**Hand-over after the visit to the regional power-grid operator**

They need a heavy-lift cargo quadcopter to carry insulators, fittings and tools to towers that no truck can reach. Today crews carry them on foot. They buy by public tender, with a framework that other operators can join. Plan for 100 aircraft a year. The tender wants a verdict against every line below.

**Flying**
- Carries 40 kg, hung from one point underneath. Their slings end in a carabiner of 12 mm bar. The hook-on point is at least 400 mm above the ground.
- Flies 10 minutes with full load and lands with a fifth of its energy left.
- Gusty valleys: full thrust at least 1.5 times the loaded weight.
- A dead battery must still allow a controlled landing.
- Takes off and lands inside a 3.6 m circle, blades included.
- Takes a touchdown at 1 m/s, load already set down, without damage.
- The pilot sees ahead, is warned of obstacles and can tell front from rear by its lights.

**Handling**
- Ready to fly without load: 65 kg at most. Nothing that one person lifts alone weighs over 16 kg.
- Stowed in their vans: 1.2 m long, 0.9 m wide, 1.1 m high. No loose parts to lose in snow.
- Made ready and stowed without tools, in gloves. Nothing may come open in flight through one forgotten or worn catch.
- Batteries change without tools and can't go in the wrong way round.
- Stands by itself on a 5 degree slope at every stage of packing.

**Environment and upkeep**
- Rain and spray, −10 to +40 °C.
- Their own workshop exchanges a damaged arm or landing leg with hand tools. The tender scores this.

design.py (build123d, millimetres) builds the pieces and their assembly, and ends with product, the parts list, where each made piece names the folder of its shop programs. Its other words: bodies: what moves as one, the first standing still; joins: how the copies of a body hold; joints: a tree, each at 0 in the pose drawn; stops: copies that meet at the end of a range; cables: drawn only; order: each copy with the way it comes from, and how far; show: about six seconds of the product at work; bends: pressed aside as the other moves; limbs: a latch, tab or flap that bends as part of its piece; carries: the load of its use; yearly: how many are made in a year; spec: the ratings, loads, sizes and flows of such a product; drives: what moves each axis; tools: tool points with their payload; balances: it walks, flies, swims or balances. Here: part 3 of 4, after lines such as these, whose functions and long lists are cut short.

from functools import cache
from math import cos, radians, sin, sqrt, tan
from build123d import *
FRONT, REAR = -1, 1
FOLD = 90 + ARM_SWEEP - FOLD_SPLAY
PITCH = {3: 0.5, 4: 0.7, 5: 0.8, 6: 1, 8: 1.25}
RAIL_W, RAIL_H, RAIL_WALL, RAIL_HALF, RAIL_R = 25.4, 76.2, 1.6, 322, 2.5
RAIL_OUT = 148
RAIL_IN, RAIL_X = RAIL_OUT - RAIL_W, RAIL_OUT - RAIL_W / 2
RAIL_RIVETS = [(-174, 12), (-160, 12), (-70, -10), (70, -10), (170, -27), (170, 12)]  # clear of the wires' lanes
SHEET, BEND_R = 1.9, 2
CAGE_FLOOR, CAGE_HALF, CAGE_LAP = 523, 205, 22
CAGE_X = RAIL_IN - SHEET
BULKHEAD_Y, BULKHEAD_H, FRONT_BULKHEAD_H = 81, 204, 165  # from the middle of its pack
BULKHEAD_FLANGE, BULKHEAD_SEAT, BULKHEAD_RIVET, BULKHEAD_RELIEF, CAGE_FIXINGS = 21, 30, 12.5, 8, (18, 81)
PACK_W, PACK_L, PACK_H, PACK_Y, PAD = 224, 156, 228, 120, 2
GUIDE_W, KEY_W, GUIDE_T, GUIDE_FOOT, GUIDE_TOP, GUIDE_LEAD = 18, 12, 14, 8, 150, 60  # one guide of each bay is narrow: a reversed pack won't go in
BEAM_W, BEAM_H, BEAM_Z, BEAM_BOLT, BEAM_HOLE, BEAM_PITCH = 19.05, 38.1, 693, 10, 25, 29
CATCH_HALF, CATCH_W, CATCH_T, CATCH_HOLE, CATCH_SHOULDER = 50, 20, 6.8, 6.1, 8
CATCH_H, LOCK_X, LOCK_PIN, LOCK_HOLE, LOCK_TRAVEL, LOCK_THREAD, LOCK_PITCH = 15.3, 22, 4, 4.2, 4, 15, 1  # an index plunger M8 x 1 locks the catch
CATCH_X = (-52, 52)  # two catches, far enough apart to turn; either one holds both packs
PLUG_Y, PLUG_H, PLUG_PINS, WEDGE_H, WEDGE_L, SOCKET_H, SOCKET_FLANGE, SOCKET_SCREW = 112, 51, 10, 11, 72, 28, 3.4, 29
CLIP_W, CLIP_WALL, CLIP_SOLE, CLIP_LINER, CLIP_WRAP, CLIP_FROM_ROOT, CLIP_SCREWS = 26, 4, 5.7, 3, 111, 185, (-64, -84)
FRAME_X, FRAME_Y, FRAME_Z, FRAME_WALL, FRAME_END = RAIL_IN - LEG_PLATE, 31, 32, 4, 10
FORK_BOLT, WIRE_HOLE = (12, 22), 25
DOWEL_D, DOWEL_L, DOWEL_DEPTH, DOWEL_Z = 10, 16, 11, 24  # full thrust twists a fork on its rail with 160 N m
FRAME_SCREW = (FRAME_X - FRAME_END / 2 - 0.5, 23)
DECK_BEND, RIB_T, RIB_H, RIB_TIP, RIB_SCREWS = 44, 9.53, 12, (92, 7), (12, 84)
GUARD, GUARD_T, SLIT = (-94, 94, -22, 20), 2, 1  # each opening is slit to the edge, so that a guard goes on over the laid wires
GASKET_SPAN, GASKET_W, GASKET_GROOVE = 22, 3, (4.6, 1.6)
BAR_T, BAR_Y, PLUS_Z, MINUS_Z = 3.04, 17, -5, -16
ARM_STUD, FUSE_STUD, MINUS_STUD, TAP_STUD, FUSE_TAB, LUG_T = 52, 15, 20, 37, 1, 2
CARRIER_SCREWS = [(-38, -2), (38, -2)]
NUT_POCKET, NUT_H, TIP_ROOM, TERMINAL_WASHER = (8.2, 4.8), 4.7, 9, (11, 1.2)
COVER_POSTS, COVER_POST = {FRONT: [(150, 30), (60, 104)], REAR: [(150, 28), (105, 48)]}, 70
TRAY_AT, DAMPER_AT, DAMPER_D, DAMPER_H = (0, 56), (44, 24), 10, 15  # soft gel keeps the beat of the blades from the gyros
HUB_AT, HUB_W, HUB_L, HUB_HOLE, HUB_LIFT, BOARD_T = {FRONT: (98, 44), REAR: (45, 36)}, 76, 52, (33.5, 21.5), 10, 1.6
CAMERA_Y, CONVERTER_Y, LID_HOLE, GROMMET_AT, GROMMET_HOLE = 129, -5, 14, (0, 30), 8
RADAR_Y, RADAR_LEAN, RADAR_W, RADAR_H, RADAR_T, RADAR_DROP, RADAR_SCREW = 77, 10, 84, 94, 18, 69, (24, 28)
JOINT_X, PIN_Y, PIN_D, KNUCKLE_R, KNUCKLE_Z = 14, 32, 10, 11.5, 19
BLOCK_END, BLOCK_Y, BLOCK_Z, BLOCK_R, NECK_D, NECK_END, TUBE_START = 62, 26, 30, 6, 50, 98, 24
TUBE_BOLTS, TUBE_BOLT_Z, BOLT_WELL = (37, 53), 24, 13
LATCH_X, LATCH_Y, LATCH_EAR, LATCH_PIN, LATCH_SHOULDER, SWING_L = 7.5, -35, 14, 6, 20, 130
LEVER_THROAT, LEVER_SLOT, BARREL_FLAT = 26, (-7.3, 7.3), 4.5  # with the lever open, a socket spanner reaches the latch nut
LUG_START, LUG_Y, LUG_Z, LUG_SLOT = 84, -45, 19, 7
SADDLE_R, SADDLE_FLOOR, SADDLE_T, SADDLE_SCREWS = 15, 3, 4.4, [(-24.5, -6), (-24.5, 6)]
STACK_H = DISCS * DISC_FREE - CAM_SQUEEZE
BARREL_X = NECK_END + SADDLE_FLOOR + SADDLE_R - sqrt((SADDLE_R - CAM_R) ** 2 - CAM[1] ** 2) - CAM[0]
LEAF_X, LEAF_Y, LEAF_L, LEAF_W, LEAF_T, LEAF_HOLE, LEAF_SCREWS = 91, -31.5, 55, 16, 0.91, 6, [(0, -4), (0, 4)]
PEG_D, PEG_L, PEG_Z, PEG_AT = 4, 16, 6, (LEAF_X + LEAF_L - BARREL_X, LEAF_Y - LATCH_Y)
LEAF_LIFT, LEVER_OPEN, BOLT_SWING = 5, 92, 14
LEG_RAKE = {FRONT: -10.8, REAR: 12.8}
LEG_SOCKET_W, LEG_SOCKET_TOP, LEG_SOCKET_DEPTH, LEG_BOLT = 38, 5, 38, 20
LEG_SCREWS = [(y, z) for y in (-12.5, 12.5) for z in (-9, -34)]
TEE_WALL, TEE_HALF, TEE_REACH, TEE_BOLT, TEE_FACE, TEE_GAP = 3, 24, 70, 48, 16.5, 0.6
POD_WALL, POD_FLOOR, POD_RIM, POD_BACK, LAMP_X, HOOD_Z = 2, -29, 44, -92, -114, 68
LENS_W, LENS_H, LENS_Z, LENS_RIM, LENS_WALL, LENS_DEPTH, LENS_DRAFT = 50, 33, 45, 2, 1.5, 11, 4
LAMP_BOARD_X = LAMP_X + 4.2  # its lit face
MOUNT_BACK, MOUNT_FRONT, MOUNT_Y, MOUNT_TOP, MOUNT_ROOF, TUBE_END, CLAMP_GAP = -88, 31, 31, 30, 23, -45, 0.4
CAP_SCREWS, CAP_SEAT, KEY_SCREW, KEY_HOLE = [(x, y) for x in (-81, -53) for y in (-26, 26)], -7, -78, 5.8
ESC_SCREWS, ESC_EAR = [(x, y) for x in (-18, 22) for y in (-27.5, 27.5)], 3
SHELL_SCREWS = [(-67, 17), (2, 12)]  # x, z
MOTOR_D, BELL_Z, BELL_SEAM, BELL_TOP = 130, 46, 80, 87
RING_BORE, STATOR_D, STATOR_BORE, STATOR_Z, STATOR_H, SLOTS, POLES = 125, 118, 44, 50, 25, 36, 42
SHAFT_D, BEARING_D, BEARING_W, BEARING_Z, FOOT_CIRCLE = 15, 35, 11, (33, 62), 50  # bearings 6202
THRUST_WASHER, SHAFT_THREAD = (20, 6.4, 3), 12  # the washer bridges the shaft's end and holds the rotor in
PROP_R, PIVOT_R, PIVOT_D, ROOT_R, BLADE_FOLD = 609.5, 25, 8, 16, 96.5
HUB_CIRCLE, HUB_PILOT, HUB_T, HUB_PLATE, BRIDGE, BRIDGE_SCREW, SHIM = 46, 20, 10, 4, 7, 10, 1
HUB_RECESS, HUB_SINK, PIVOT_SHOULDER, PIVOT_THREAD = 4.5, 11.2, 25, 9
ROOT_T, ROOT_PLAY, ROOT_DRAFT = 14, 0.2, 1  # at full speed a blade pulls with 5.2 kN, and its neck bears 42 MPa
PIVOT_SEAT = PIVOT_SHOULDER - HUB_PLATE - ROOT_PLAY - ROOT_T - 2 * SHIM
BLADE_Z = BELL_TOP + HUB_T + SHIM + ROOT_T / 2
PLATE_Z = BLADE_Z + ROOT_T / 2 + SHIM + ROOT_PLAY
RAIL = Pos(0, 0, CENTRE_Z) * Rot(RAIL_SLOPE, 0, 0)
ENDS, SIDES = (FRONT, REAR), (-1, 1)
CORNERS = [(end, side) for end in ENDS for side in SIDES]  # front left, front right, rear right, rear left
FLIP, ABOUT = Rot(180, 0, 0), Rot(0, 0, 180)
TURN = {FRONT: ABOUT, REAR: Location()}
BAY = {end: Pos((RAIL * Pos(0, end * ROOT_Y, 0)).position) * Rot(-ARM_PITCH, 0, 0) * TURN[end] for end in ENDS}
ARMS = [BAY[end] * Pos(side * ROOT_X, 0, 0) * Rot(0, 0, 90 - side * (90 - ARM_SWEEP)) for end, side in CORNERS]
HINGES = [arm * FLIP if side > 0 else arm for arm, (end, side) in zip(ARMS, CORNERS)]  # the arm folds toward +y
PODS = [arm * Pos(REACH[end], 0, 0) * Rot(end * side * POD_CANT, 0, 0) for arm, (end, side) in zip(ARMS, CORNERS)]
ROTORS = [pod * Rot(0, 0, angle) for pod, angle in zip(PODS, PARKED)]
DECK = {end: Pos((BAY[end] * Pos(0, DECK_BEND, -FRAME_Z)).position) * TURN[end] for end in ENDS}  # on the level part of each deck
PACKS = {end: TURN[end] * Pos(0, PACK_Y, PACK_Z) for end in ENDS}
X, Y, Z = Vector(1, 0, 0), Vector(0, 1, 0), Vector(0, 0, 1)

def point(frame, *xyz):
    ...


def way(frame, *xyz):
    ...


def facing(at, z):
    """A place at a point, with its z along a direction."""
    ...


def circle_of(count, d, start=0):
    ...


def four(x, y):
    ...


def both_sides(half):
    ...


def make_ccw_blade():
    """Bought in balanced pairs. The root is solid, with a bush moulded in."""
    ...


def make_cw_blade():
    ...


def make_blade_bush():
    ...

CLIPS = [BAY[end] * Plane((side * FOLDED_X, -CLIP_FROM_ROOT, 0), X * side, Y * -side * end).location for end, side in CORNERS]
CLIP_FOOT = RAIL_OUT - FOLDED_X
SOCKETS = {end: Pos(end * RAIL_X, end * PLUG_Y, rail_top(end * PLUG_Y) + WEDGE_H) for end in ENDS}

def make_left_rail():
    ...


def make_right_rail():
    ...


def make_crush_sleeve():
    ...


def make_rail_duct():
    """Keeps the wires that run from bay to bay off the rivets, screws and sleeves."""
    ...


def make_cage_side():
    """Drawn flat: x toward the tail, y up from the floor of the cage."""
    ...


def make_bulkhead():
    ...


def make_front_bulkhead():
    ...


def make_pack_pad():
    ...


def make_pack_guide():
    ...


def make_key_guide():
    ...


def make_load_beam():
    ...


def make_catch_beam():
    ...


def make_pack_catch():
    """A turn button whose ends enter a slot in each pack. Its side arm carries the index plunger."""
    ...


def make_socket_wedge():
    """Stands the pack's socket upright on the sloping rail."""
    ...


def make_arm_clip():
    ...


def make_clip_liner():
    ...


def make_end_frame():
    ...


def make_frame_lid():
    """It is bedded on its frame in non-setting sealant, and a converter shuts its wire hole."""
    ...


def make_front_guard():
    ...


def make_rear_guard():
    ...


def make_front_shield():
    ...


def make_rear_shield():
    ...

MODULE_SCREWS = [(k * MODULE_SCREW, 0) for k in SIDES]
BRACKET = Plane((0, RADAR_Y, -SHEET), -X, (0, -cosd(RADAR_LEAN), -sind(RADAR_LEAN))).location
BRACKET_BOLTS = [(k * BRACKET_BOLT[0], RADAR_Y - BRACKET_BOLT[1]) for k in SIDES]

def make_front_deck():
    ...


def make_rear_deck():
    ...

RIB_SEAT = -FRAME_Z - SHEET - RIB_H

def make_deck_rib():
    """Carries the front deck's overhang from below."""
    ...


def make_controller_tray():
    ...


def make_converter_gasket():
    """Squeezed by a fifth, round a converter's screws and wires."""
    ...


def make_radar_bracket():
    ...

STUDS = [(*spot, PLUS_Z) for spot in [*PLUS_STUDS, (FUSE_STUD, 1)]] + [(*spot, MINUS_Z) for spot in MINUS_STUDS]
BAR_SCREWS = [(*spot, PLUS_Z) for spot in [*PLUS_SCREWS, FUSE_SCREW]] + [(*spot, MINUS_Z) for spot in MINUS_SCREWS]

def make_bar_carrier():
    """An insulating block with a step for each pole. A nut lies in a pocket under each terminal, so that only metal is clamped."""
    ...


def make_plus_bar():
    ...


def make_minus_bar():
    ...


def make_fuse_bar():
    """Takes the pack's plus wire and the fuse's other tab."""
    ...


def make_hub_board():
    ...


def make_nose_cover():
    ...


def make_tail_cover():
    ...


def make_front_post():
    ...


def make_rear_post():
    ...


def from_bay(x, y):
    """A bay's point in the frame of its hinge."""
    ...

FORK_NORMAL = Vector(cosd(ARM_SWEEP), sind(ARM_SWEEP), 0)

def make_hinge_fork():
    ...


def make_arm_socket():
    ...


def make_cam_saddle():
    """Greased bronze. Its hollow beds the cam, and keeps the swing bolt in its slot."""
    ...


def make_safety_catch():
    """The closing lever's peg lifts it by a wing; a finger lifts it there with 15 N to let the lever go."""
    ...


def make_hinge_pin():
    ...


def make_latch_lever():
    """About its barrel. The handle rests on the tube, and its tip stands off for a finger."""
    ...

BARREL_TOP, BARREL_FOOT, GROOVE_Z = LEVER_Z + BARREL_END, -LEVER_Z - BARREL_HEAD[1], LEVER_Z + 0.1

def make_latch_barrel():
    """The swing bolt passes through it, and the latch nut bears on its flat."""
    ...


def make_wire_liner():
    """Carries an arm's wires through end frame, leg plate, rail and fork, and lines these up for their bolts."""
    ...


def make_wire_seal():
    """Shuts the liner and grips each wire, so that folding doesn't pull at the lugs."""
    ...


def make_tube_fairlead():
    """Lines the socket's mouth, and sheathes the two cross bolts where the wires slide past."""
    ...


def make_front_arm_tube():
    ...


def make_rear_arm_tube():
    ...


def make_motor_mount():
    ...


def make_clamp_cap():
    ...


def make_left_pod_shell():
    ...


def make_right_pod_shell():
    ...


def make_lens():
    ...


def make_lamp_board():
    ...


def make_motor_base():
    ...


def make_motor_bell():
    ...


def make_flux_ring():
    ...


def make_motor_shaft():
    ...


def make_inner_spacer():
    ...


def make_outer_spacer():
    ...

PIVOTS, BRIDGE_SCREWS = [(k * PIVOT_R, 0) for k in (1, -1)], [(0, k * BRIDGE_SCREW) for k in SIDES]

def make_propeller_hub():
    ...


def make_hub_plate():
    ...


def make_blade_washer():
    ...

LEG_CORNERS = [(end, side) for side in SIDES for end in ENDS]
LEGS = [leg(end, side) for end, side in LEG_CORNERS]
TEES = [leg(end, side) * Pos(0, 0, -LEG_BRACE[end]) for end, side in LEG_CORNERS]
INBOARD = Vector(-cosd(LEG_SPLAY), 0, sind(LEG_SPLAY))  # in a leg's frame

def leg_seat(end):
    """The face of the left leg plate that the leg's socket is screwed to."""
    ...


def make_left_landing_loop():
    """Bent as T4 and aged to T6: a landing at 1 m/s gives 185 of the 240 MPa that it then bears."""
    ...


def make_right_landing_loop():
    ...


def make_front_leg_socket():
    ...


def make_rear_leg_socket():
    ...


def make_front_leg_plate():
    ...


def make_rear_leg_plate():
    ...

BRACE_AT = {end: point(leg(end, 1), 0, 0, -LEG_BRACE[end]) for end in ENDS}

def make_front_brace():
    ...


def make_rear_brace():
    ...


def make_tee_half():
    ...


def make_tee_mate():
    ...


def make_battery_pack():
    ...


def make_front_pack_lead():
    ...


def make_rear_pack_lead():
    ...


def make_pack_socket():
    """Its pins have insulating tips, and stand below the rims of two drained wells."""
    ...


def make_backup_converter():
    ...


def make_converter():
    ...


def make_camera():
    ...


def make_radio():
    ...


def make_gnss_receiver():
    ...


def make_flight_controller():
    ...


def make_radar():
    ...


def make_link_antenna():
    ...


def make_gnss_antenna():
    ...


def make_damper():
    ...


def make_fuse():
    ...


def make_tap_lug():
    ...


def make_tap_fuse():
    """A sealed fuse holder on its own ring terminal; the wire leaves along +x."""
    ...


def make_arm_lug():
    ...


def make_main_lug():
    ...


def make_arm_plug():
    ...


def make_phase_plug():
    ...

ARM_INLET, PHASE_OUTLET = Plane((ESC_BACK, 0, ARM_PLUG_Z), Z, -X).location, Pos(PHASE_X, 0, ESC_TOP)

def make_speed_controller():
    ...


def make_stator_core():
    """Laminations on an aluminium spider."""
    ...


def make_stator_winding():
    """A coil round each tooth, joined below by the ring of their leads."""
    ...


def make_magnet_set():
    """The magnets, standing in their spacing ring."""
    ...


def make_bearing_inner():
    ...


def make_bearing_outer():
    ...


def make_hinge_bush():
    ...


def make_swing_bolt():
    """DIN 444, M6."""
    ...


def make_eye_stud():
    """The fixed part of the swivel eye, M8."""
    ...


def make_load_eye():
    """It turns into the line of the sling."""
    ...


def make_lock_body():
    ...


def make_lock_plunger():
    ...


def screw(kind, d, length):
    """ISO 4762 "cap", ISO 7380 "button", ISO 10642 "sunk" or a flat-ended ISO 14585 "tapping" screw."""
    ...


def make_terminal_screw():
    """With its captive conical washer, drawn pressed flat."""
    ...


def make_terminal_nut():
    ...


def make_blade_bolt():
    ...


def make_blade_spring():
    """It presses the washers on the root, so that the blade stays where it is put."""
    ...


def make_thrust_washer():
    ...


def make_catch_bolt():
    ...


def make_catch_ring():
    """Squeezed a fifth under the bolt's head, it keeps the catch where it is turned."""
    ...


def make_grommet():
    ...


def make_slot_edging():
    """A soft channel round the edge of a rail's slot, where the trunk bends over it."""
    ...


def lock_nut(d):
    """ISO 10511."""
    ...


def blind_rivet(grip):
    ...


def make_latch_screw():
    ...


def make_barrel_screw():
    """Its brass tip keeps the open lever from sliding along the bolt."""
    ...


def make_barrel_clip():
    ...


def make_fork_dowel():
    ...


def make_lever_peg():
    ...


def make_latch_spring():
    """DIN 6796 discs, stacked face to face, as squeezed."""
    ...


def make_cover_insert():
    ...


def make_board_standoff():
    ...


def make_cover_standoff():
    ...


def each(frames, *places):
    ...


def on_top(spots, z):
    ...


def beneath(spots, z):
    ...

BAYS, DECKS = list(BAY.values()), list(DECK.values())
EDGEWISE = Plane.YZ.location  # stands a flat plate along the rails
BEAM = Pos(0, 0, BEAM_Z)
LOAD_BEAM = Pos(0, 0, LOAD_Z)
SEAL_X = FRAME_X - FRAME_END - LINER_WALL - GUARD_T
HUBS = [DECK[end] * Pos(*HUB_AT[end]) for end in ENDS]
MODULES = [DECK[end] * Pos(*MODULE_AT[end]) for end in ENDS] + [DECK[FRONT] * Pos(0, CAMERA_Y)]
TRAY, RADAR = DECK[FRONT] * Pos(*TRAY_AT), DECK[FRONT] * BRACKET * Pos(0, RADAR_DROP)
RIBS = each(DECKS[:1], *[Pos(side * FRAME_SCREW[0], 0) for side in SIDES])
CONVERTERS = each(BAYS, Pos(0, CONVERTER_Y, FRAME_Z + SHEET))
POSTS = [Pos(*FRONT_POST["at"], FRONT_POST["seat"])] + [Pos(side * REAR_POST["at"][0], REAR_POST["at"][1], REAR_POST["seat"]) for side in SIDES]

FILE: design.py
PINS = [arm * Pos(JOINT_X, -side * PIN_Y) for arm, (end, side) in zip(ARMS, CORNERS)]
LEAVES = [arm * Pos(LEAF_X, -side * LEAF_Y, LUG_Z) for arm, (end, side) in zip(ARMS, CORNERS)]
LAMPS = each(PODS, Plane((LAMP_BOARD_X, 0, LENS_Z), -Y, -X).location)
BLADES = each(ROTORS, *[Rot(0, 0, angle) * Pos(PIVOT_R, 0, BLADE_Z) for angle in (0, 180)])
PLUS_TOP, MINUS_TOP = PLUS_Z + BAR_T, MINUS_Z + BAR_T
# terminals, in a bay: plus and minus toward -x, then toward +x; the pack's plus lies on the fuse
ARM_LUGS = [Pos(side * ARM_STUD, y, z) * Rot(0, 0, 90 - 90 * side - side * y) for side in SIDES for y, z in [(BAR_Y, PLUS_TOP), (-BAR_Y, MINUS_TOP)]]
TAP_LUGS = [Pos(-TAP_STUD, BAR_Y, PLUS_TOP), Pos(-TAP_STUD, -BAR_Y, MINUS_TOP) * Rot(0, 0, 90)]
MAIN_LUGS = {end: [Pos(side * x, y, z) * Rot(0, 0, heading) for side, heading in zip(SIDES, (-140 if end == FRONT else -62, -40))
                   for x, y, z in [(FUSE_STUD, 1, PLUS_TOP + FUSE_TAB), (MINUS_STUD, -BAR_Y, MINUS_TOP)]] for end in ENDS}

AT = {
    "Left rail": [RAIL * Pos(RAIL_X, 0, 0)],
    "Right rail": [RAIL * Pos(-RAIL_X, 0, 0)],
    "Crush sleeve": [facing(spot + X * side * RAIL_IN, X * side) for side in SIDES
                     for spot in [point(bay, 0, y, z) for bay in BAYS for y, z in four(*FORK_BOLT)] + [point(BEAM, 0, 0, k * BEAM_BOLT) for k in SIDES]],
    "Slot edging": [RAIL * Pos(side * (RAIL_IN + RAIL_WALL / 2), 0, 0) * turn for side in SIDES for turn in (FLIP, Location())],
    "Rail duct": [RAIL * Pos(side * RAIL_X, 0, RAIL_WALL - RAIL_H / 2) for side in SIDES],
    "Cage side": [Pos(x, 0, CAGE_FLOOR) * EDGEWISE for x in (-RAIL_IN, CAGE_X)],
    "Rail rivet": [RAIL * facing((side * CAGE_X, y, z), X * -side) for side in SIDES for y, z in RAIL_RIVETS],
    "Bulkhead": [Plane((0, end * PACK_Y + k * BULKHEAD_Y, CAGE_FLOOR), X * k, Y * -k).location for end, k in [(FRONT, 1), (REAR, -1), (REAR, 1)]],
    "Front bulkhead": [Plane((0, -PACK_Y - BULKHEAD_Y, CAGE_FLOOR), -X, Y).location],
    "Bulkhead rivet": [facing((side * RAIL_IN, a + b, CAGE_FLOOR + z), X * side) for side in SIDES for a, b in four(PACK_Y, BULKHEAD_Y - BULKHEAD_RIVET) for z in CAGE_FIXINGS],
    "Pack pad": each(PACKS.values(), *[Pos(0, k * (BULKHEAD_Y - 18), -PAD) for k in SIDES]),
    "Pack guide": [TURN[side] * Pos(CAGE_X - GUIDE_T / 2, PACK_Y, CAGE_FLOOR) for side in SIDES],
    "Key guide": [TURN[side] * Pos(CAGE_X - GUIDE_T / 2, -PACK_Y, CAGE_FLOOR) for side in SIDES],
    "Guide screw": [facing((side * RAIL_IN, y, CAGE_FLOOR + z), X * side) for side, y in four(1, PACK_Y) for z in CAGE_FIXINGS],
    "Load beam": [LOAD_BEAM * Rot(90, 0, 0)],
    "Load bolt": [LOAD_BEAM * facing((side * RAIL_IN, y, 0), X * side) for side, y in four(1, BEAM_BOLT)],
    "Catch beam": [BEAM],
    "Beam bolt": [BEAM * facing((side * RAIL_OUT, 0, z), X * side) for side, z in four(1, BEAM_BOLT)],
    "Eye stud": [LOAD_BEAM * Pos(0, 0, -BEAM_W / 2) * FLIP],
    "Load eye": [LOAD_BEAM * Pos(0, 0, -BEAM_W / 2) * FLIP * Rot(0, 0, 90)],
    "Pack catch": [BEAM * Pos(x, 0, BEAM_H / 2) for x in CATCH_X],
    "Catch ring": [BEAM * Pos(x, 0, (BEAM_H + CATCH_T + CATCH_SHOULDER) / 2) for x in CATCH_X],
    "Catch bolt": [BEAM * Pos(x, 0, BEAM_H / 2) for x in CATCH_X],
    "Lock body": [BEAM * Pos(x + LOCK_X, 0, BEAM_H / 2 + CATCH_H) for x in CATCH_X],
    "Lock plunger": [BEAM * Pos(x + LOCK_X, 0, BEAM_H / 2 + CATCH_H) for x in CATCH_X],
    "Socket wedge": list(SOCKETS.values()),
    "Pack socket": [SOCKETS[end] * TURN[end] for end in ENDS],
    "Short socket screw": each(SOCKETS.values(), Pos(0, SOCKET_SCREW, SOCKET_FLANGE)),
    "Long socket screw": each(SOCKETS.values(), Pos(0, -SOCKET_SCREW, SOCKET_FLANGE)),
    "Battery pack": list(PACKS.values()),
    "Front pack lead": [PACKS[FRONT]],
    "Rear pack lead": [PACKS[REAR]],
    "Arm clip": CLIPS,
    "Clip liner": CLIPS,
    "Clip screw": each(CLIPS, *[facing((CLIP_FOOT + CLIP_SOLE, y, 0), X) for y in CLIP_SCREWS]),
    "End frame": BAYS,
    "Front leg plate": each(BAYS[:1], *[Pos(x, 0, 0) * EDGEWISE for x in (FRAME_X, -RAIL_IN)]),
    "Rear leg plate": each(BAYS[1:], *[Pos(x, 0, 0) * EDGEWISE for x in (-RAIL_IN, FRAME_X)]),
    "Fork bolt": each(BAYS, *[facing((side * (FRAME_X - FRAME_END), y, z), X * -side) for side in SIDES for y, z in four(*FORK_BOLT)]),
    "Wire liner": each(BAYS, *[facing((side * (FRAME_X - FRAME_END), 0, 0), X * side) for side in SIDES]),
    "Wire seal": each(BAYS, *[Pos(side * (SEAL_X + GUARD_T / 2) - GUARD_T / 2, 0, 0) * EDGEWISE for side in SIDES]),
    "Front guard": each(BAYS[:1], Plane.XZ.offset(FRAME_Y).location),
    "Rear guard": each(BAYS[1:], Plane.XZ.offset(FRAME_Y).location),
    "Front shield": each(BAYS[:1], Plane.XZ.offset(-FRAME_Y - GUARD_T).location),
    "Rear shield": each(BAYS[1:], Plane.XZ.offset(-FRAME_Y - GUARD_T).location),
    "Frame lid": each(BAYS, Pos(0, 0, FRAME_Z)),
    "Lid screw": each(BAYS, *on_top(four(*FRAME_SCREW), FRAME_Z + SHEET)),
    "Front deck": DECKS[:1],
    "Rear deck": DECKS[1:],
    "Grommet": each(DECKS[:1], Pos(*GROMMET_AT)),
    "Deck rib": RIBS,
    "Rib screw": each(RIBS, *on_top([(0, y) for y in RIB_SCREWS], 0)),
    "Rib bolt": each(BAYS[:1], *beneath(four(*FRAME_SCREW), RIB_SEAT)),
    "Deck screw": each(BAYS, *beneath(CARRIER_SCREWS, -FRAME_Z - SHEET)) + each(BAYS[1:], *beneath(four(*FRAME_SCREW), -FRAME_Z - SHEET)),
    "Bar carrier": BAYS,
    "Plus bar": each(BAYS, Pos(0, 0, PLUS_Z)),
    "Minus bar": each(BAYS, Pos(0, 0, MINUS_Z)),
    "Fuse bar": each(BAYS, Pos(0, 0, PLUS_Z)),
    "Bar screw": each(BAYS, *[Pos(x, y, z + BAR_T) for x, y, z in BAR_SCREWS]),
    "Terminal nut": each(BAYS, *[Pos(x, y, z - NUT_H) for x, y, z in STUDS]),
    "Fuse": each(BAYS, Pos(0, 1, PLUS_TOP)),
    "Arm lug": each(BAYS, *ARM_LUGS),
    "Main lug": [BAY[end] * place for end in ENDS for place in MAIN_LUGS[end]],
    "Tap fuse": each(BAYS, TAP_LUGS[0]),
    "Tap lug": each(BAYS, TAP_LUGS[1]),
    "Backup converter": CONVERTERS[:1],
    "Converter": CONVERTERS[1:],
    "Converter gasket": each(CONVERTERS, Pos(0, 0, (GASKET_GROOVE[1] - GUARD_T) / 2)),
    "Converter screw": each(CONVERTERS, *beneath(MODULE_SCREWS, -SHEET)),
    "Board standoff": each(HUBS, *on_top(four(*HUB_HOLE), 0)),
    "Hub board": each(HUBS, Pos(0, 0, HUB_LIFT)),
    "Board screw": each(HUBS, *beneath(four(*HUB_HOLE), -SHEET), *on_top(four(*HUB_HOLE), HUB_LIFT + BOARD_T)),
    "Radio": MODULES[:1],
    "GNSS receiver": MODULES[1:2],
    "Camera": MODULES[2:],
    "Module screw": each(MODULES, *beneath(MODULE_SCREWS, -SHEET)),
    "Damper": each([TRAY], *on_top(four(*DAMPER_AT), 0)),
    "Controller tray": [TRAY * Pos(0, 0, DAMPER_H)],
    "Damper nut": each([TRAY], *beneath(four(*DAMPER_AT), -SHEET), *on_top(four(*DAMPER_AT), DAMPER_H + SHEET)),
    "Flight controller": [TRAY * Pos(0, 0, DAMPER_H + SHEET)],
    "Radar bracket": [DECK[FRONT] * BRACKET],
    "Bracket screw": each(DECKS[:1], *on_top(BRACKET_BOLTS, 0)),
    "Bracket nut": each(DECKS[:1], *beneath(BRACKET_BOLTS, -2 * SHEET)),
    "Radar": [RADAR * FLIP],
    "Radar screw": each([RADAR], *on_top(four(*RADAR_SCREW), SHEET)),
    "Nose cover": [Location()],
    "Tail cover": [Location()],
    "Cover insert": [DECK[end] * place for end in ENDS for place in beneath(both_sides(COVER_POSTS[end]), COVER_POST)],
    "Cover screw": [DECK[end] * place for end in ENDS for place in beneath(both_sides(COVER_POSTS[end]), -SHEET)],
    "Front post": POSTS[:1],
    "Rear post": POSTS[1:],
    "Link antenna": POSTS[:1],
    "GNSS antenna": POSTS[1:],
    "Left landing loop": [Location()],
    "Right landing loop": [Location()],
    "Front leg socket": LEGS[0::2],
    "Rear leg socket": LEGS[1::2],
    "Leg screw": [facing(point(leg_seat(end), side * FRAME_X - RAIL_IN, y, z), X * -side) for end, side in LEG_CORNERS for y, z in LEG_SCREWS],
    "Leg bolt": each(LEGS, facing((0, -LEG_SOCKET_W / 2, -LEG_BOLT), -Y)),
    "Leg nut": each(LEGS, facing((0, LEG_SOCKET_W / 2, -LEG_BOLT), Y)),
    "Front brace": [Pos(0, BRACE_AT[FRONT].Y, BRACE_AT[FRONT].Z) * Rot(LEG_RAKE[FRONT], 0, 0)],
    "Rear brace": [Pos(0, BRACE_AT[REAR].Y, BRACE_AT[REAR].Z) * Rot(LEG_RAKE[REAR], 0, 0)],
    "Tee half": TEES,
    "Tee mate": TEES,
    "Tee screw": each(TEES, *[facing(INBOARD * along - Y * TEE_FACE, -Y) for along in (0, TEE_BOLT)]),
    "Tee nut": each(TEES, *[facing(INBOARD * along + Y * TEE_FACE, Y) for along in (0, TEE_BOLT)]),
    "Hinge fork": HINGES,
    "Fork dowel": each(HINGES, *[Plane((*from_bay(RAIL_OUT + DOWEL_DEPTH, 0), k * DOWEL_Z), Z, -FORK_NORMAL).location for k in SIDES]),
    "Latch screw": each(HINGES, Pos(LATCH_X, LATCH_Y, LATCH_EAR - LATCH_SHOULDER)),
    "Swing bolt": each(HINGES, Pos(LATCH_X, LATCH_Y)),
    "Latch barrel": each(HINGES, Pos(BARREL_X, LATCH_Y)),
    "Latch spring": each(HINGES, facing((BARREL_X + BARREL_FLAT, LATCH_Y, 0), X)),
    "Latch nut": each(HINGES, facing((BARREL_X + BARREL_FLAT + STACK_H, LATCH_Y, 0), X)),
    "Barrel clip": each(HINGES, Pos(BARREL_X, LATCH_Y, GROOVE_Z)),
    "Barrel screw": each(HINGES, Pos(BARREL_X, LATCH_Y, 3)),
    "Latch lever": each(HINGES, Pos(BARREL_X, LATCH_Y)),
    "Lever peg": each(LEAVES, Pos(LEAF_L, 0, PEG_Z - LUG_Z) * Rot(0, 0, 90)),
    "Safety catch": LEAVES,
    "Leaf screw": each(LEAVES, *on_top(LEAF_SCREWS, LEAF_T)),
    "Cam saddle": HINGES,
    "Saddle screw": each(HINGES, *[facing((NECK_END + SADDLE_T, y, z), X) for y, z in SADDLE_SCREWS]),
    "Hinge pin": each(PINS, Pos(0, 0, FRAME_Z)),
    "Hinge nut": each(PINS, Pos(0, 0, -FRAME_Z) * FLIP),
    "Hinge bush": each(PINS, Pos(0, 0, KNUCKLE_Z), Pos(0, 0, -KNUCKLE_Z) * FLIP),
    "Arm socket": HINGES,
    "Tube fairlead": ARMS,
    "Front arm tube": ARMS[:2],
    "Rear arm tube": ARMS[2:],
    "Tube bolt": each(ARMS, *on_top([(x, 0) for x in TUBE_BOLTS], TUBE_BOLT_Z)),
    "Tube nut": each(ARMS, *beneath([(x, 0) for x in TUBE_BOLTS], -TUBE_BOLT_Z)),
    "Motor mount": PODS,
    "Clamp cap": PODS,
    "Clamp screw": each(PODS, *beneath(CAP_SCREWS, CAP_SEAT)),
    "Key screw": each(PODS, Pos(KEY_SCREW, 0, MOUNT_TOP)),
    "Speed controller": PODS,

    "Arm plug": each(PODS, ARM_INLET),
    "Phase plug": each(PODS, PHASE_OUTLET),
    "Controller screw": each(PODS, *beneath(ESC_SCREWS, CLAMP_GAP - ESC_EAR)),
    "Left pod shell": PODS,
    "Right pod shell": PODS,
    "Shell screw": each(PODS, *[facing((x, side * (MOUNT_Y + POD_WALL), z), Y * side) for side in SIDES for x, z in SHELL_SCREWS]),
    "Red lens": LAMPS[:2],
    "Green lens": LAMPS[2:],
    "Lamp board": each(LAMPS, Pos(0, 0, -BOARD_T)),
    "Motor base": PODS,
    "Motor screw": each(PODS, *beneath(circle_of(4, FOOT_CIRCLE, 45), MOUNT_ROOF)),
    "Stator core": each(PODS, Pos(0, 0, STATOR_Z)),
    "Stator winding": each(PODS, Pos(0, 0, STATOR_Z)),
    "Bearing outer": each(PODS, *[Pos(0, 0, z) for z in BEARING_Z]),
    "Bearing inner": each(PODS, *[Pos(0, 0, z) for z in BEARING_Z]),
    "Outer spacer": each(PODS, Pos(0, 0, BEARING_Z[0] + BEARING_W)),
    "Inner spacer": each(PODS, Pos(0, 0, BEARING_Z[0] + BEARING_W)),
    "Motor shaft": ROTORS,
    "Thrust washer": each(ROTORS, Pos(0, 0, BEARING_Z[0] - THRUST_WASHER[2])),
    "Shaft screw": each(ROTORS, Pos(0, 0, BEARING_Z[0] - THRUST_WASHER[2]) * FLIP),
    "Motor bell": ROTORS,
    "Flux ring": each(ROTORS, Pos(0, 0, BELL_Z)),
    "Magnet set": each(ROTORS, Pos(0, 0, STATOR_Z - 2)),
    "Propeller hub": each(ROTORS, Pos(0, 0, BELL_TOP)),
    "Hub screw": each(ROTORS, *on_top(circle_of(4, HUB_CIRCLE, 45), BELL_TOP + HUB_T)),
    "Hub plate": each(ROTORS, Pos(0, 0, PLATE_Z)),
    "Plate screw": each(ROTORS, *on_top(BRIDGE_SCREWS, PLATE_Z + HUB_PLATE)),
    "Blade washer": each(BLADES, Pos(0, 0, -ROOT_T / 2 - SHIM), Pos(0, 0, ROOT_T / 2)),
    "Blade spring": each(BLADES, Pos(0, 0, ROOT_T / 2 + SHIM)),
    "Blade bolt": each(BLADES, Pos(0, 0, -ROOT_T / 2 - SHIM - PIVOT_SEAT)),
    "CW blade": BLADES[0:2] + BLADES[4:6],
    "CCW blade": BLADES[2:4] + BLADES[6:8],
    "Blade bush": each(BLADES, Pos(0, 0, 0.1 - ROOT_T / 2)),
}
AT["Cover standoff"] = AT["Cover insert"]
AT["Terminal screw"] = each(AT["Tap fuse"] + AT["Tap lug"] + AT["Main lug"] + AT["Arm lug"], Pos(0, 0, LUG_T))


def copies(piece, name):
    return [place * piece for place in AT[name]]


if __name__ == "__main__":
    assembly = Compound(children=[
        *copies(make_left_rail(), "Left rail"),  # Left rail
        *copies(make_right_rail(), "Right rail"),  # Right rail
        *copies(make_crush_sleeve(), "Crush sleeve"),  # Crush sleeve
        *copies(make_slot_edging(), "Slot edging"),  # Slot edging
        *copies(make_rail_duct(), "Rail duct"),  # Rail duct
        *copies(make_cage_side(), "Cage side"),  # Cage side
        *copies(blind_rivet(SHEET + RAIL_WALL), "Rail rivet"),  # Rail rivet
        *copies(make_bulkhead(), "Bulkhead"),  # Bulkhead
        *copies(make_front_bulkhead(), "Front bulkhead"),  # Front bulkhead
        *copies(blind_rivet(2 * SHEET), "Bulkhead rivet"),  # Bulkhead rivet
        *copies(make_pack_pad(), "Pack pad"),  # Pack pad
        *copies(make_pack_guide(), "Pack guide"),  # Pack guide
        *copies(make_key_guide(), "Key guide"),  # Key guide
        *copies(screw("tapping", 4.2, 13), "Guide screw"),  # Guide screw
        *copies(make_load_beam(), "Load beam"),  # Load beam
        *copies(screw("button", 6, 14), "Load bolt"),  # Load bolt
        *copies(make_catch_beam(), "Catch beam"),  # Catch beam
        *copies(screw("button", 6, 40), "Beam bolt"),  # Beam bolt
        *copies(make_eye_stud(), "Eye stud"),  # Eye stud
        *copies(make_load_eye(), "Load eye"),  # Load eye
        *copies(make_pack_catch(), "Pack catch"),  # Pack catch
        *copies(make_catch_ring(), "Catch ring"),  # Catch ring
        *copies(make_catch_bolt(), "Catch bolt"),  # Catch bolt
        *copies(make_lock_body(), "Lock body"),  # Lock body
        *copies(make_lock_plunger(), "Lock plunger"),  # Lock plunger
        *copies(make_socket_wedge(), "Socket wedge"),  # Socket wedge
        *copies(make_pack_socket(), "Pack socket"),  # Pack socket
        *copies(screw("tapping", 4.2, 13), "Short socket screw"),  # Short socket screw
        *copies(screw("tapping", 4.2, 25), "Long socket screw"),  # Long socket screw
        *copies(make_battery_pack(), "Battery pack"),  # Battery pack
        *copies(make_front_pack_lead(), "Front pack lead"),  # Front pack lead
        *copies(make_rear_pack_lead(), "Rear pack lead"),  # Rear pack lead
        *copies(make_arm_clip(), "Arm clip"),  # Arm clip
        *copies(make_clip_liner(), "Clip liner"),  # Clip liner
        *copies(screw("tapping", 4.2, 13), "Clip screw"),  # Clip screw
        *copies(make_end_frame(), "End frame"),  # End frame
        *copies(make_front_leg_plate(), "Front leg plate"),  # Front leg plate
        *copies(make_rear_leg_plate(), "Rear leg plate"),  # Rear leg plate
        *copies(screw("cap", 6, 55), "Fork bolt"),  # Fork bolt
        *copies(make_wire_liner(), "Wire liner"),  # Wire liner
        *copies(make_wire_seal(), "Wire seal"),  # Wire seal
        *copies(make_front_guard(), "Front guard"),  # Front guard
        *copies(make_rear_guard(), "Rear guard"),  # Rear guard
        *copies(make_front_shield(), "Front shield"),  # Front shield
        *copies(make_rear_shield(), "Rear shield"),  # Rear shield
        *copies(make_frame_lid(), "Frame lid"),  # Frame lid
        *copies(screw("button", 4, 10), "Lid screw"),  # Lid screw
        *copies(make_front_deck(), "Front deck"),  # Front deck
        *copies(make_rear_deck(), "Rear deck"),  # Rear deck
        *copies(make_grommet(), "Grommet"),  # Grommet
        *copies(make_deck_rib(), "Deck rib"),  # Deck rib
        *copies(screw("button", 4, 8), "Rib screw"),  # Rib screw
        *copies(screw("button", 4, 20), "Rib bolt"),  # Rib bolt
        *copies(screw("button", 4, 10), "Deck screw"),  # Deck screw
        *copies(make_bar_carrier(), "Bar carrier"),  # Bar carrier
        *copies(make_plus_bar(), "Plus bar"),  # Plus bar
        *copies(make_minus_bar(), "Minus bar"),  # Minus bar
        *copies(make_fuse_bar(), "Fuse bar"),  # Fuse bar
        *copies(screw("button", 4, 10), "Bar screw"),  # Bar screw
        *copies(make_terminal_nut(), "Terminal nut"),  # Terminal nut
        *copies(make_fuse(), "Fuse"),  # Fuse
        *copies(make_arm_lug(), "Arm lug"),  # Arm lug
        *copies(make_main_lug(), "Main lug"),  # Main lug
        *copies(make_tap_lug(), "Tap lug"),  # Tap lug
        *copies(make_tap_fuse(), "Tap fuse"),  # Tap fuse
        *copies(make_terminal_screw(), "Terminal screw"),  # Terminal screw
        *copies(make_converter(), "Converter"),  # Converter
        *copies(make_backup_converter(), "Backup converter"),  # Backup converter
        *copies(make_converter_gasket(), "Converter gasket"),  # Converter gasket
        *copies(screw("button", 4, 8), "Converter screw"),  # Converter screw
        *copies(make_board_standoff(), "Board standoff"),  # Board standoff
        *copies(make_hub_board(), "Hub board"),  # Hub board
        *copies(screw("button", 3, 6), "Board screw"),  # Board screw
        *copies(make_radio(), "Radio"),  # Radio
        *copies(make_gnss_receiver(), "GNSS receiver"),  # GNSS receiver
        *copies(make_camera(), "Camera"),  # Camera
        *copies(screw("button", 4, 8), "Module screw"),  # Module screw
        *copies(make_damper(), "Damper"),  # Damper
        *copies(make_controller_tray(), "Controller tray"),  # Controller tray
        *copies(lock_nut(4), "Damper nut"),  # Damper nut
        *copies(make_flight_controller(), "Flight controller"),  # Flight controller
        *copies(make_radar_bracket(), "Radar bracket"),  # Radar bracket
        *copies(screw("button", 4, 10), "Bracket screw"),  # Bracket screw
        *copies(lock_nut(4), "Bracket nut"),  # Bracket nut
        *copies(make_radar(), "Radar"),  # Radar
        *copies(screw("button", 4, 8), "Radar screw"),  # Radar screw
        *copies(make_nose_cover(), "Nose cover"),  # Nose cover
        *copies(make_tail_cover(), "Tail cover"),  # Tail cover
        *copies(make_cover_insert(), "Cover insert"),  # Cover insert
        *copies(screw("button", 4, 10), "Cover screw"),  # Cover screw
        *copies(make_front_post(), "Front post"),  # Front post
        *copies(make_rear_post(), "Rear post"),  # Rear post
        *copies(make_link_antenna(), "Link antenna"),  # Link antenna
        *copies(make_gnss_antenna(), "GNSS antenna"),  # GNSS antenna
        *copies(make_left_landing_loop(), "Left landing loop"),  # Left landing loop
        *copies(make_right_landing_loop(), "Right landing loop"),  # Right landing loop
        *copies(make_front_leg_socket(), "Front leg socket"),  # Front leg socket
        *copies(make_rear_leg_socket(), "Rear leg socket"),  # Rear leg socket
        *copies(screw("button", 5, 14), "Leg screw"),  # Leg screw
        *copies(screw("button", 5, 45), "Leg bolt"),  # Leg bolt
        *copies(lock_nut(5), "Leg nut"),  # Leg nut
        *copies(make_front_brace(), "Front brace"),  # Front brace
        *copies(make_rear_brace(), "Rear brace"),  # Rear brace
        *copies(make_tee_half(), "Tee half"),  # Tee half
        *copies(make_tee_mate(), "Tee mate"),  # Tee mate
        *copies(screw("button", 4, 40), "Tee screw"),  # Tee screw
        *copies(lock_nut(4), "Tee nut"),  # Tee nut
        *copies(make_hinge_fork(), "Hinge fork"),  # Hinge fork
        *copies(make_fork_dowel(), "Fork dowel"),  # Fork dowel
        *copies(make_latch_screw(), "Latch screw"),  # Latch screw
        *copies(make_swing_bolt(), "Swing bolt"),  # Swing bolt
        *copies(make_latch_barrel(), "Latch barrel"),  # Latch barrel
        *copies(lock_nut(6), "Latch nut"),  # Latch nut
        *copies(make_barrel_clip(), "Barrel clip"),  # Barrel clip
        *copies(make_barrel_screw(), "Barrel screw"),  # Barrel screw
        *copies(make_latch_lever(), "Latch lever"),  # Latch lever
        *copies(make_latch_spring(), "Latch spring"),  # Latch spring
        *copies(make_lever_peg(), "Lever peg"),  # Lever peg
        *copies(make_safety_catch(), "Safety catch"),  # Safety catch
        *copies(screw("button", 3, 6), "Leaf screw"),  # Leaf screw
        *copies(make_cam_saddle(), "Cam saddle"),  # Cam saddle
        *copies(screw("button", 3, 10), "Saddle screw"),  # Saddle screw
        *copies(make_hinge_pin(), "Hinge pin"),  # Hinge pin
        *copies(lock_nut(8), "Hinge nut"),  # Hinge nut
        *copies(make_hinge_bush(), "Hinge bush"),  # Hinge bush
        *copies(make_arm_socket(), "Arm socket"),  # Arm socket
        *copies(make_tube_fairlead(), "Tube fairlead"),  # Tube fairlead
        *copies(make_front_arm_tube(), "Front arm tube"),  # Front arm tube
        *copies(make_rear_arm_tube(), "Rear arm tube"),  # Rear arm tube
        *copies(screw("cap", 4, 55), "Tube bolt"),  # Tube bolt
        *copies(lock_nut(4), "Tube nut"),  # Tube nut
        *copies(make_motor_mount(), "Motor mount"),  # Motor mount
        *copies(make_clamp_cap(), "Clamp cap"),  # Clamp cap
        *copies(screw("cap", 4, 16), "Clamp screw"),  # Clamp screw
        *copies(screw("cap", 5, 12), "Key screw"),  # Key screw
        *copies(make_speed_controller(), "Speed controller"),  # Speed controller
        *copies(make_arm_plug(), "Arm plug"),  # Arm plug
        *copies(make_phase_plug(), "Phase plug"),  # Phase plug
        *copies(screw("cap", 3, 10), "Controller screw"),  # Controller screw
        *copies(make_left_pod_shell(), "Left pod shell"),  # Left pod shell
        *copies(make_right_pod_shell(), "Right pod shell"),  # Right pod shell
        *copies(screw("cap", 4, 8), "Shell screw"),  # Shell screw
        *copies(make_lens(), "Red lens"),  # Red lens
        *copies(make_lens(), "Green lens"),  # Green lens
        *copies(make_lamp_board(), "Lamp board"),  # Lamp board
        *copies(make_motor_base(), "Motor base"),  # Motor base
        *copies(screw("cap", 5, 16), "Motor screw"),  # Motor screw
        *copies(make_stator_core(), "Stator core"),  # Stator core
        *copies(make_stator_winding(), "Stator winding"),  # Stator winding
        *copies(make_bearing_outer(), "Bearing outer"),  # Bearing outer
        *copies(make_bearing_inner(), "Bearing inner"),  # Bearing inner
        *copies(make_outer_spacer(), "Outer spacer"),  # Outer spacer
        *copies(make_inner_spacer(), "Inner spacer"),  # Inner spacer
        *copies(make_motor_shaft(), "Motor shaft"),  # Motor shaft
        *copies(make_thrust_washer(), "Thrust washer"),  # Thrust washer
        *copies(screw("cap", 6, 12), "Shaft screw"),  # Shaft screw
        *copies(make_motor_bell(), "Motor bell"),  # Motor bell
        *copies(make_flux_ring(), "Flux ring"),  # Flux ring
        *copies(make_magnet_set(), "Magnet set"),  # Magnet set
        *copies(make_propeller_hub(), "Propeller hub"),  # Propeller hub
        *copies(screw("sunk", 5, 16), "Hub screw"),  # Hub screw
        *copies(make_hub_plate(), "Hub plate"),  # Hub plate
        *copies(screw("button", 4, 12), "Plate screw"),  # Plate screw
        *copies(make_blade_washer(), "Blade washer"),  # Blade washer
        *copies(make_blade_spring(), "Blade spring"),  # Blade spring
        *copies(make_blade_bolt(), "Blade bolt"),  # Blade bolt
        *copies(make_cw_blade(), "CW blade"),  # CW blade
        *copies(make_ccw_blade(), "CCW blade"),  # CCW blade
        *copies(make_blade_bush(), "Blade bush"),  # Blade bush
        *copies(make_cover_standoff(), "Cover standoff"),  # Cover standoff
    ])

# ================================================================ product
AL, AL7, AL5 = "aluminium 6061-T6", "aluminium 7075-T6", "aluminium 5052-H32"
BLACK, BLACK_PLASTIC, GREY = "#232325 anodised aluminium", "#232325 plastic", "#747a89 plastic"
PACK = "smart lithium battery pack 18S 66.6 V 30 Ah with protection board, thermistor, output switch, CAN, lead and plug"
MOTOR = "frameless brushless outrunner motor set 11825, 36 slots 42 poles, 60 KV, 66.6 V 4000 W"
PROPELLER = "48 inch folding propeller blade of carbon-filled nylon with pivot bush, balanced in pairs, 3000 rpm"
SWIVEL, PLUNGER = "swivel lifting eye M8, 300 kg in any direction, stainless", "spring index plunger M8 x 1, pin 4, travel 4, without rest position"
SCREWS = {"Beam bolt": "ISO7380 M6x40", "Load bolt": "ISO7380 M6x14", "Fork bolt": "ISO4762 M6x55", "Lid screw": "ISO7380 M4x10", "Deck screw": "ISO7380 M4x10",
          "Bar screw": "ISO7380 M4x10", "Leaf screw": "ISO7380 M3x6", "Saddle screw": "ISO7380 M3x10", "Terminal nut": "ISO4032 M5",
          "Converter screw": "ISO7380 M4x8", "Board screw": "ISO7380 M3x6", "Module screw": "ISO7380 M4x8", "Rib screw": "ISO7380 M4x8", "Rib bolt": "ISO7380 M4x20",
          "Bracket screw": "ISO7380 M4x10", "Radar screw": "ISO7380 M4x8", "Cover screw": "ISO7380 M4x10", "Leg screw": "ISO7380 M5x14", "Leg bolt": "ISO7380 M5x45",
          "Tee screw": "ISO7380 M4x40", "Tube bolt": "ISO4762 M4x55", "Clamp screw": "ISO4762 M4x16", "Key screw": "ISO4762 M5x12", "Controller screw": "ISO4762 M3x10",
          "Shell screw": "ISO4762 M4x8", "Motor screw": "ISO4762 M5x16", "Shaft screw": "ISO4762 M6x12", "Hub screw": "ISO10642 M5x16", "Plate screw": "ISO7380 M4x12",
          "Bracket nut": "ISO10511 M4", "Leg nut": "ISO7040 M5", "Tee nut": "ISO10511 M4", "Hinge nut": "ISO7040 M8", "Tube nut": "ISO10511 M4",
          "Latch nut": "ISO7040 M6", "Damper nut": "ISO10511 M4"}


def made(material, finish, *names):
    return {name: {"folder": name.lower().replace(" ", "_"), "material": material, "finish": finish} for name in names}


def bought(what, material, finish, grams, threads=()):
    return {"bought": what, "material": material, "finish": finish, "grams": grams, **({"threads": threads} if threads else {})}


def threads(d, z0, z1, spots=((0, 0),), male=False):
    return [{"male": male, "d": d, "pitch": PITCH[d], "from": [x, y, z0], "to": [x, y, z1]} for x, y in spots]


def unit(what, grams):
    return bought(what, "aluminium", BLACK, grams, threads(4, 0, 8, MODULE_SCREWS))


PIECES = {
    **made(AL, BLACK, "Left rail", "Right rail", "Load beam", "Catch beam", "End frame", "Front leg plate", "Rear leg plate", "Left landing loop", "Right landing loop",
           "Front leg socket", "Rear leg socket", "Front brace", "Rear brace", "Motor mount", "Clamp cap", "Motor base", "Motor bell", "Deck rib"),
    **made(AL, "aluminium", "Crush sleeve", "Inner spacer", "Outer spacer"),
    **made(AL7, BLACK, "Hinge fork", "Arm socket", "Latch lever", "Propeller hub", "Hub plate", "Pack catch"),
    **made(AL5, BLACK, "Cage side", "Bulkhead", "Front bulkhead", "Frame lid", "Front deck", "Rear deck", "Controller tray", "Radar bracket"),
    **made("stainless steel 420", "stainless steel", "Motor shaft", "Hinge pin", "Latch barrel"),
    **made("mild steel S235", "#2b2b2d paint", "Flux ring"),
    **made("stainless spring steel 301", "blackened steel", "Safety catch"),
    **made("phosphor bronze", "bronze", "Cam saddle"),
    **made("copper", "tin", "Plus bar", "Minus bar", "Fuse bar"),
    **made("phenolic laminate", "#7a4a22 plastic", "Bar carrier"),
    **made("acetal (POM)", BLACK_PLASTIC, "Pack guide", "Key guide", "Socket wedge", "Blade washer"),
    **made("rubber EPDM", "black rubber", "Pack pad", "Clip liner", "Front guard", "Rear guard", "Front shield", "Rear shield", "Wire seal", "Converter gasket"),
    **made("ASA", GREY, "Nose cover", "Tail cover"),
    **made("PA12", "#747a89 paint", "Front post", "Rear post"),
    **made("PA12", BLACK_PLASTIC, "Wire liner", "Tube fairlead"),
    **made("PA6-GF30", BLACK_PLASTIC, "Arm clip", "Tee half", "Tee mate", "Left pod shell", "Right pod shell"),
    **made("FR4", "green plastic", "Hub board", "Lamp board"),
    "Red lens": {"folder": "lens", "material": "PC", "finish": "#f01814 plastic"},
    "Green lens": {"folder": "lens", "material": "PC", "finish": "#3cf01e plastic"},
    **{name: {"bought": standard, "finish": "blackened stainless steel"} for name, standard in SCREWS.items()},
    **{name: {**bought("blind rivet 4 x 8, dome, aluminium, grip 3 to 5", "aluminium AlMg3.5", BLACK, 0.7), "set": True} for name in ("Rail rivet", "Bulkhead rivet")},
    **{name: bought(f"flat-ended tapping screw ISO 14585-F 4.2 x {length}", "stainless steel 304", "blackened stainless steel", grams,
                    [{"male": True, "d": 4.2, "pitch": -1.4, "from": [0, 0, 0], "to": [0, 0, -length]}])
       for name, length, grams in [("Guide screw", 13, 2.2), ("Clip screw", 13, 2.2), ("Short socket screw", 13, 2.2), ("Long socket screw", 25, 3.3)]},
    **{name: bought(PROPELLER, "carbon fibre filled nylon", "#38383a plastic", 225) for name in ("CW blade", "CCW blade")},
    "Blade bush": bought(PROPELLER, "bronze", "bronze", 7.5),
    "Rail duct": bought("cable duct 20 x 12, 270 long", "PVC", BLACK_PLASTIC, 22),
    "Catch ring": {"bought": "ORING 6x1.5"},
    "Grommet": bought("cable grommet, bore 4, for an 8 mm hole in 2 mm sheet", "rubber", "black rubber", 0.4),
    "Slot edging": bought("grommet edging strip for 1.6 mm sheet, 87 long", "rubber", "black rubber", 0.7),
    "Cover insert": {"bought": "INSERT M4x6"},
    "Latch screw": bought("shoulder screw 6 x 20, M5, ISO 7379, 12.9", "alloy steel 12.9", "blackened steel", 8.2, threads(5, -2.4, -9.5, male=True)),
    "Barrel screw": bought("set screw with brass tip M4 x 10, socket 2", "stainless steel 304", "stainless steel", 0.7, threads(4, 0.9, 10, male=True)),
    "Barrel clip": {"bought": "DIN6799 8"},
    "Fork dowel": bought("slotted spring pin ISO 8752 10 x 16, heavy duty", "stainless spring steel 301", "stainless steel", 5.7),
    "Bearing inner": {"bought": "BEARING 6202"},
    "Bearing outer": {"bought": "BEARING 6202"},
    "Eye stud": bought(SWIVEL, "stainless steel 316", "stainless steel", 32, threads(8, -15, 0, male=True)),
    "Load eye": bought(SWIVEL, "stainless steel 316", "stainless steel", 58),
    "Lock body": bought(PLUNGER, "stainless steel 303", "stainless steel", 7, [{"male": True, "d": 8, "pitch": LOCK_PITCH, "from": [0, 0, -1], "to": [0, 0, -LOCK_THREAD]}]),
    "Lock plunger": bought(PLUNGER, "stainless steel and PA6", BLACK_PLASTIC, 6),
    "Latch spring": bought("stack of four conical spring washers DIN 6796, 14 x 6.4 x 1.5, 3.1 kN as fitted", "spring steel, zinc flake coated", "zinc steel", 5.7),
    "Lever peg": bought("slotted spring pin ISO 8752 4 x 16, heavy duty", "stainless spring steel 301", "stainless steel", 0.9),
    "Terminal screw": bought("socket screw M5 x 14 with captive conical spring washer", "stainless steel 304", "stainless steel", 4.5,
                             threads(5, 0, TERMINAL_WASHER[1] - 14, male=True)),
    "Catch bolt": bought("low-head shoulder screw 6 x 8, M5", "stainless steel 304", "blackened stainless steel", 4, threads(5, 0, -8, male=True)),
    "Blade bolt": bought("low-head shoulder screw 8 x 25, M6, 12.9", "alloy steel 12.9", "blackened steel", 14.5, threads(6, 0, -PIVOT_THREAD, male=True)),
    "Blade spring": {**bought("wave spring washer for bearing 6000, 25.6 x 21.4 x 0.3, 40 N", "stainless spring steel 301", "stainless steel", 0.365), "flexible": True},
    "Thrust washer": bought("hardened large washer M6, 6.4 x 20 x 3, 350 HV", "hardened steel, zinc flake coated", "zinc steel", 6.6),
    "Hinge bush": bought("flanged composite bush 10 x 12 x 9, flange 18", "bronze, lined with PTFE", "bronze", 3.4),
    "Swing bolt": bought("swing eye bolt DIN444 M6 x 130, A2-70", "stainless steel 304", "blackened stainless steel", 33,
                         [{"male": True, "d": 6, "pitch": 1, "from": [SWING_L - 18, 0, 0], "to": [SWING_L, 0, 0]}]),
    "Board standoff": bought("brass board spacer M3 x 10, hexagonal, tapped through", "brass", "brass", 1.8, threads(3, 0, HUB_LIFT)),
    "Cover standoff": bought("hexagon standoff M4 x 70, male-female, 7 across flats, aluminium", "aluminium", BLACK, 8,
                             threads(4, 0, -6, male=True) + threads(4, COVER_POST, COVER_POST - 10)),
    "Damper": bought("silicone gel mount 10 x 15 M4, two studs 10 mm, 0.8 N/mm", "silicone rubber and steel", "black rubber", 4.3,
                     threads(4, 0, -10, male=True) + threads(4, DAMPER_H, DAMPER_H + 10, male=True)),
    "Arm lug": bought("ring terminal 10 mm2, M5, with heat-shrink sleeve", "copper, tinned", "tin", 3),
    "Main lug": bought("ring terminal 16 mm2, M5, with heat-shrink sleeve", "copper, tinned", "tin", 5),
    "Tap lug": bought("ring terminal 2.5 mm2, M5, with heat-shrink sleeve", "copper, tinned", "tin", 1.5),
    "Fuse": bought("bolt-down fuse 125 V DC 200 A, M5", "ceramic and copper", "white plastic", 14),
    "Tap fuse": bought("sealed in-line fuse 125 V DC 5 A on an M5 ring terminal", "copper, tinned", "tin", 9),
    "Arm plug": bought("keyed, latching, sealed power plug 100 V 150 A, two poles and three signal contacts", "PA6-GF30 and copper", BLACK_PLASTIC, 16),
    "Phase plug": bought("keyed, latching, sealed motor plug 100 V 150 A, three poles", "PA6-GF30 and copper", BLACK_PLASTIC, 14),
    # carbon tubes come ground, cut and drilled from their maker
    "Front arm tube": bought("roll-wrapped carbon fibre tube 42 x 38 x 656, drilled", "carbon fibre", "#2c2c2e plastic", 255),
    "Rear arm tube": bought("roll-wrapped carbon fibre tube 42 x 38 x 636, drilled", "carbon fibre", "#2c2c2e plastic", 247),
    "Battery pack": bought(PACK, "aluminium", "#c4c7cb paint", 13450),
    "Front pack lead": bought(PACK, "copper and silicone", BLACK_PLASTIC, 250),
    "Rear pack lead": bought(PACK, "copper and silicone", BLACK_PLASTIC, 250),
    "Pack socket": bought("keyed touch-proof battery socket 100 V 200 A, 400 A peak, two 10 mm contacts, with CAN and interlock", "PA6-GF30", BLACK_PLASTIC, 65),
    "Stator core": bought(MOTOR, "electrical steel", "steel", 725),
    "Stator winding": bought(MOTOR, "copper", "copper", 315),
    "Magnet set": bought(MOTOR, "neodymium", "nickel", 185),
    "Speed controller": bought("potted brushless speed controller 18S 66.6 V 150 A, CAN, with 12 V lamp output", "aluminium", BLACK, 270),
    "Converter": unit("potted DC-DC converter module 40-100 V to 12 V 10 A, fused", 220),
    "Backup converter": unit("potted DC-DC converter module 40-100 V to 5 V 3 A, fused", 70),
    "Radio": unit("radio link air unit 12 V 5 W, CAN and Ethernet", 70),
    "GNSS receiver": unit("dual-antenna RTK GNSS receiver 5 V 1 W", 55),
    "Camera": unit("pilot camera with searchlights 12 V 6 W, Ethernet", 95),
    "Radar": bought("obstacle radar 77 GHz 12 V 3 W, CAN", "PBT", BLACK_PLASTIC, 130, threads(4, 0, 8, four(*RADAR_SCREW))),
    "Flight controller": bought("flight controller 5 V 3 W with two supply inputs, two CAN ports, gyros, barometer and compass", "aluminium", "grey anodised aluminium", 85),
    "Link antenna": bought("radio link antenna 2.4 GHz, adhesive base", "ABS", BLACK_PLASTIC, 35),
    "GNSS antenna": bought("helical GNSS antenna, adhesive base", "ABS", BLACK_PLASTIC, 18),
}


def every(*names):
    return [f"{name}-{k + 1}" for name in names for k in range(len(AT[name]))]


def share(k, count, *names):
    """The k-th of count equal shares of these pieces' copies."""
    return [copy for name in names for size in [len(AT[name]) // count] for copy in every(name)[k * size:(k + 1) * size]]


def place_of(copy):
    name, _, number = copy.rpartition("-")
    return AT[name][int(number) - 1]


def paired(first, second, how):
    """Joins each copy of the first piece to its copy of the second."""
    return [[copy, mate, how] for k, mate in enumerate(every(second)) for copy in share(k, len(AT[second]), first)]


def hinge(name, on, place, **more):
    return {"name": name, "type": "hinge", "on": on, "moves": name, "at": place.position, "axis": way(place, 0, 0, 1), **more}


NAMES, END_NAMES = ("front left", "front right", "rear right", "rear left"), ("front", "rear")
TUBES, LEADS = every("Front arm tube", "Rear arm tube"), every("Front pack lead", "Rear pack lead")
LENSES, COVERS = every("Red lens", "Green lens"), every("Nose cover", "Tail cover")
PROPS = [share(k // 2, 2, "CCW blade" if k % 2 else "CW blade") for k in range(4)]
BODIES, JOINTS, STOPS, LIMBS = {"frame": every("Left rail")}, [], [], []
for k, name in enumerate(NAMES):
    arm, rotor, bolt, lever, catch, n = f"{name} arm", f"{name} rotor", f"{name} latch bolt", f"{name} latch lever", f"{name} safety catch", k + 1
    BODIES[arm] = [TUBES[k], LENSES[k]] + share(
        k, 4, "Arm socket", "Hinge bush", "Tube bolt", "Tube nut", "Motor mount", "Clamp cap", "Clamp screw", "Key screw", "Speed controller", "Controller screw",
        "Left pod shell", "Right pod shell", "Shell screw", "Lamp board", "Motor base", "Motor screw", "Stator core", "Stator winding", "Bearing outer", "Outer spacer",
        "Safety catch", "Leaf screw", "Cam saddle", "Saddle screw", "Tube fairlead", "Arm plug", "Phase plug")
    BODIES[rotor] = share(k, 4, "Motor bell", "Bearing inner", "Inner spacer", "Motor shaft", "Thrust washer", "Shaft screw", "Flux ring", "Magnet set",
                          "Propeller hub", "Hub screw", "Hub plate", "Plate screw", "Blade washer", "Blade spring", "Blade bolt")
    BODIES[bolt] = share(k, 4, "Swing bolt", "Latch barrel", "Latch spring", "Latch nut", "Barrel screw", "Barrel clip")
    BODIES[lever] = share(k, 4, "Latch lever", "Lever peg")
    LIMBS.append({"name": catch, "of": f"Safety catch-{n}", "box": [[4, -25, -1], [LEAF_L + 8, 25, 10]], "at": point(LEAVES[k], 4, 0, LEAF_T / 2),
                  "axis": way(LEAVES[k], 0, -1, 0), "range": [0, LEAF_LIFT]})
    latched, opened = [f"Latch lever-{n}", f"Cam saddle-{n}"], {catch: LEAF_LIFT, lever: LEVER_OPEN}
    JOINTS += [hinge(bolt, "frame", AT["Swing bolt"][k] * FLIP, range=[0, BOLT_SWING], after=opened, holds_by=latched),
               hinge(lever, bolt, AT["Latch lever"][k] * FLIP, range=[0, LEVER_OPEN], after={catch: LEAF_LIFT}, holds_by=[f"Safety catch-{n}", f"Lever peg-{n}"]),
               hinge(arm, "frame", HINGES[k] * Pos(JOINT_X, PIN_Y), range=[0, FOLD], after={**opened, bolt: BOLT_SWING}, holds_by=latched),
               hinge(rotor, arm, ROTORS[k] * Pos(0, 0, STATOR_Z))]
    STOPS += [{"joint": arm, "at": 0, "between": [f"Arm socket-{n}", f"Hinge fork-{n}"]}, {"joint": arm, "at": FOLD, "between": [TUBES[k], f"Clip liner-{n}"]},
              {"joint": lever, "at": 0, "between": [f"Latch lever-{n}", TUBES[k]]}]
    for j, blade in enumerate(PROPS[k]):
        BODIES[f"{name} blade {j + 1}"] = [blade, *share(2 * k + j, 8, "Blade bush")]
        JOINTS.append(hinge(f"{name} blade {j + 1}", rotor, BLADES[2 * k + j], range=[-BLADE_FOLD, BLADE_FOLD], holds_by=[f"Blade washer-{4 * k + 2 * j + 2}", blade]))
BODIES["load eye"] = every("Load eye")
JOINTS.append(hinge("load eye", "frame", AT["Load eye"][0], holds_by="load"))
PULLED, TURNED = {}, {}
for k, name in enumerate(("right", "left")):
    catch, plunger, n = f"{name} pack catch", f"{name} lock plunger", k + 1
    BODIES |= {catch: [f"Pack catch-{n}", f"Lock body-{n}"], plunger: [f"Lock plunger-{n}"]}
    PULLED[plunger], TURNED[catch] = LOCK_TRAVEL, 90
    JOINTS += [hinge(catch, "frame", AT["Pack catch"][k], after={plunger: LOCK_TRAVEL}, holds_by=[f"Lock plunger-{n}", "Catch beam-1"]),
               {**hinge(plunger, catch, AT["Lock plunger"][k], range=[0, LOCK_TRAVEL]), "type": "slide"}]
    STOPS.append({"joint": plunger, "at": 0, "between": [f"Lock plunger-{n}", f"Lock body-{n}"]})
for k, name in enumerate(END_NAMES):
    pack = f"Battery pack-{k + 1}"
    BODIES[f"{name} pack"] = [pack, LEADS[k]]
    JOINTS.append({**hinge(f"{name} pack", "frame", AT["Battery pack"][k], range=[0, 260], after={**PULLED, **TURNED}, comes_out=True, holds_by="hand"), "type": "slide"})
    STOPS.append({"joint": f"{name} pack", "at": 0, "between": [pack, f"Pack pad-{2 * k + 1}"]})  # lifted by hand, it sinks back onto its pads; the catches lock it there

JOINS = [
    *paired("Clip liner", "Arm clip", "glue"), *paired("Fork dowel", "Hinge fork", "press"), *paired("Hinge bush", "Arm socket", "press"),
    *paired("Lever peg", "Latch lever", "press"), *paired("Wire liner", "End frame", "glue"), *paired("Wire seal", "Wire liner", "glue"),
    *[[duct, tube, "glue"] for duct, tube in zip(every("Rail duct"), every("Right rail", "Left rail"))],
    *paired("Stator core", "Motor base", "press"), *paired("Bearing inner", "Motor shaft", "press"),
    *paired("Bearing outer", "Motor base", "press"),  # an H7 push fit with retaining compound, shut in between lip and spigot
    *paired("Motor shaft", "Motor bell", "press"), *paired("Flux ring", "Motor bell", "press"), *paired("Magnet set", "Flux ring", "glue"),
    *paired("Front post", "Nose cover", "glue"), *paired("Link antenna", "Nose cover", "glue"), *paired("Grommet", "Front deck", "snap"),
    *paired("Rear post", "Tail cover", "glue"), *paired("GNSS antenna", "Tail cover", "glue"),
    *paired("Flight controller", "Controller tray", "glue"),  # on double-sided foam tape
    *[[pad, wall, "glue"] for pad, wall in zip(every("Pack pad"), ["Bulkhead-1", "Front bulkhead-1", "Bulkhead-2", "Bulkhead-3"])],
    *[[strip, every("Right rail", "Left rail")[k // 2], "glue"] for k, strip in enumerate(every("Slot edging"))],
    *[[insert, COVERS[k // 4], "press"] for k, insert in enumerate(every("Cover insert"))],  # knurled and melted in
    *[[copy, f"{mate}-{k + 1}", "glue"] for mate, glued in [("Arm socket", TUBES), ("Battery pack", LEADS), ("End frame", every("Front guard", "Rear guard")),
                                                            ("End frame", every("Front shield", "Rear shield"))]
      for k, copy in enumerate(glued)],  # a lead is potted into its pack by the pack's maker
    *[join for locked, tapped_piece in [("Shaft screw", "Motor shaft"), ("Hub screw", "Motor bell"), ("Plate screw", "Propeller hub"), ("Blade bolt", "Propeller hub"),
                                        ("Motor screw", "Motor base"), ("Fork bolt", "Hinge fork"), ("Latch screw", "Hinge fork"), ("Eye stud", "Load beam"),
                                        ("Load bolt", "Load beam"), ("Catch bolt", "Catch beam")] for join in paired(locked, tapped_piece, "glue")],
]


# ---------------------------------------------------------------- order of assembly
def put(what, direction, travel=80):
    return {"put": [what] if isinstance(what, str) else what, "from": list(Vector(direction)), "travel": travel}
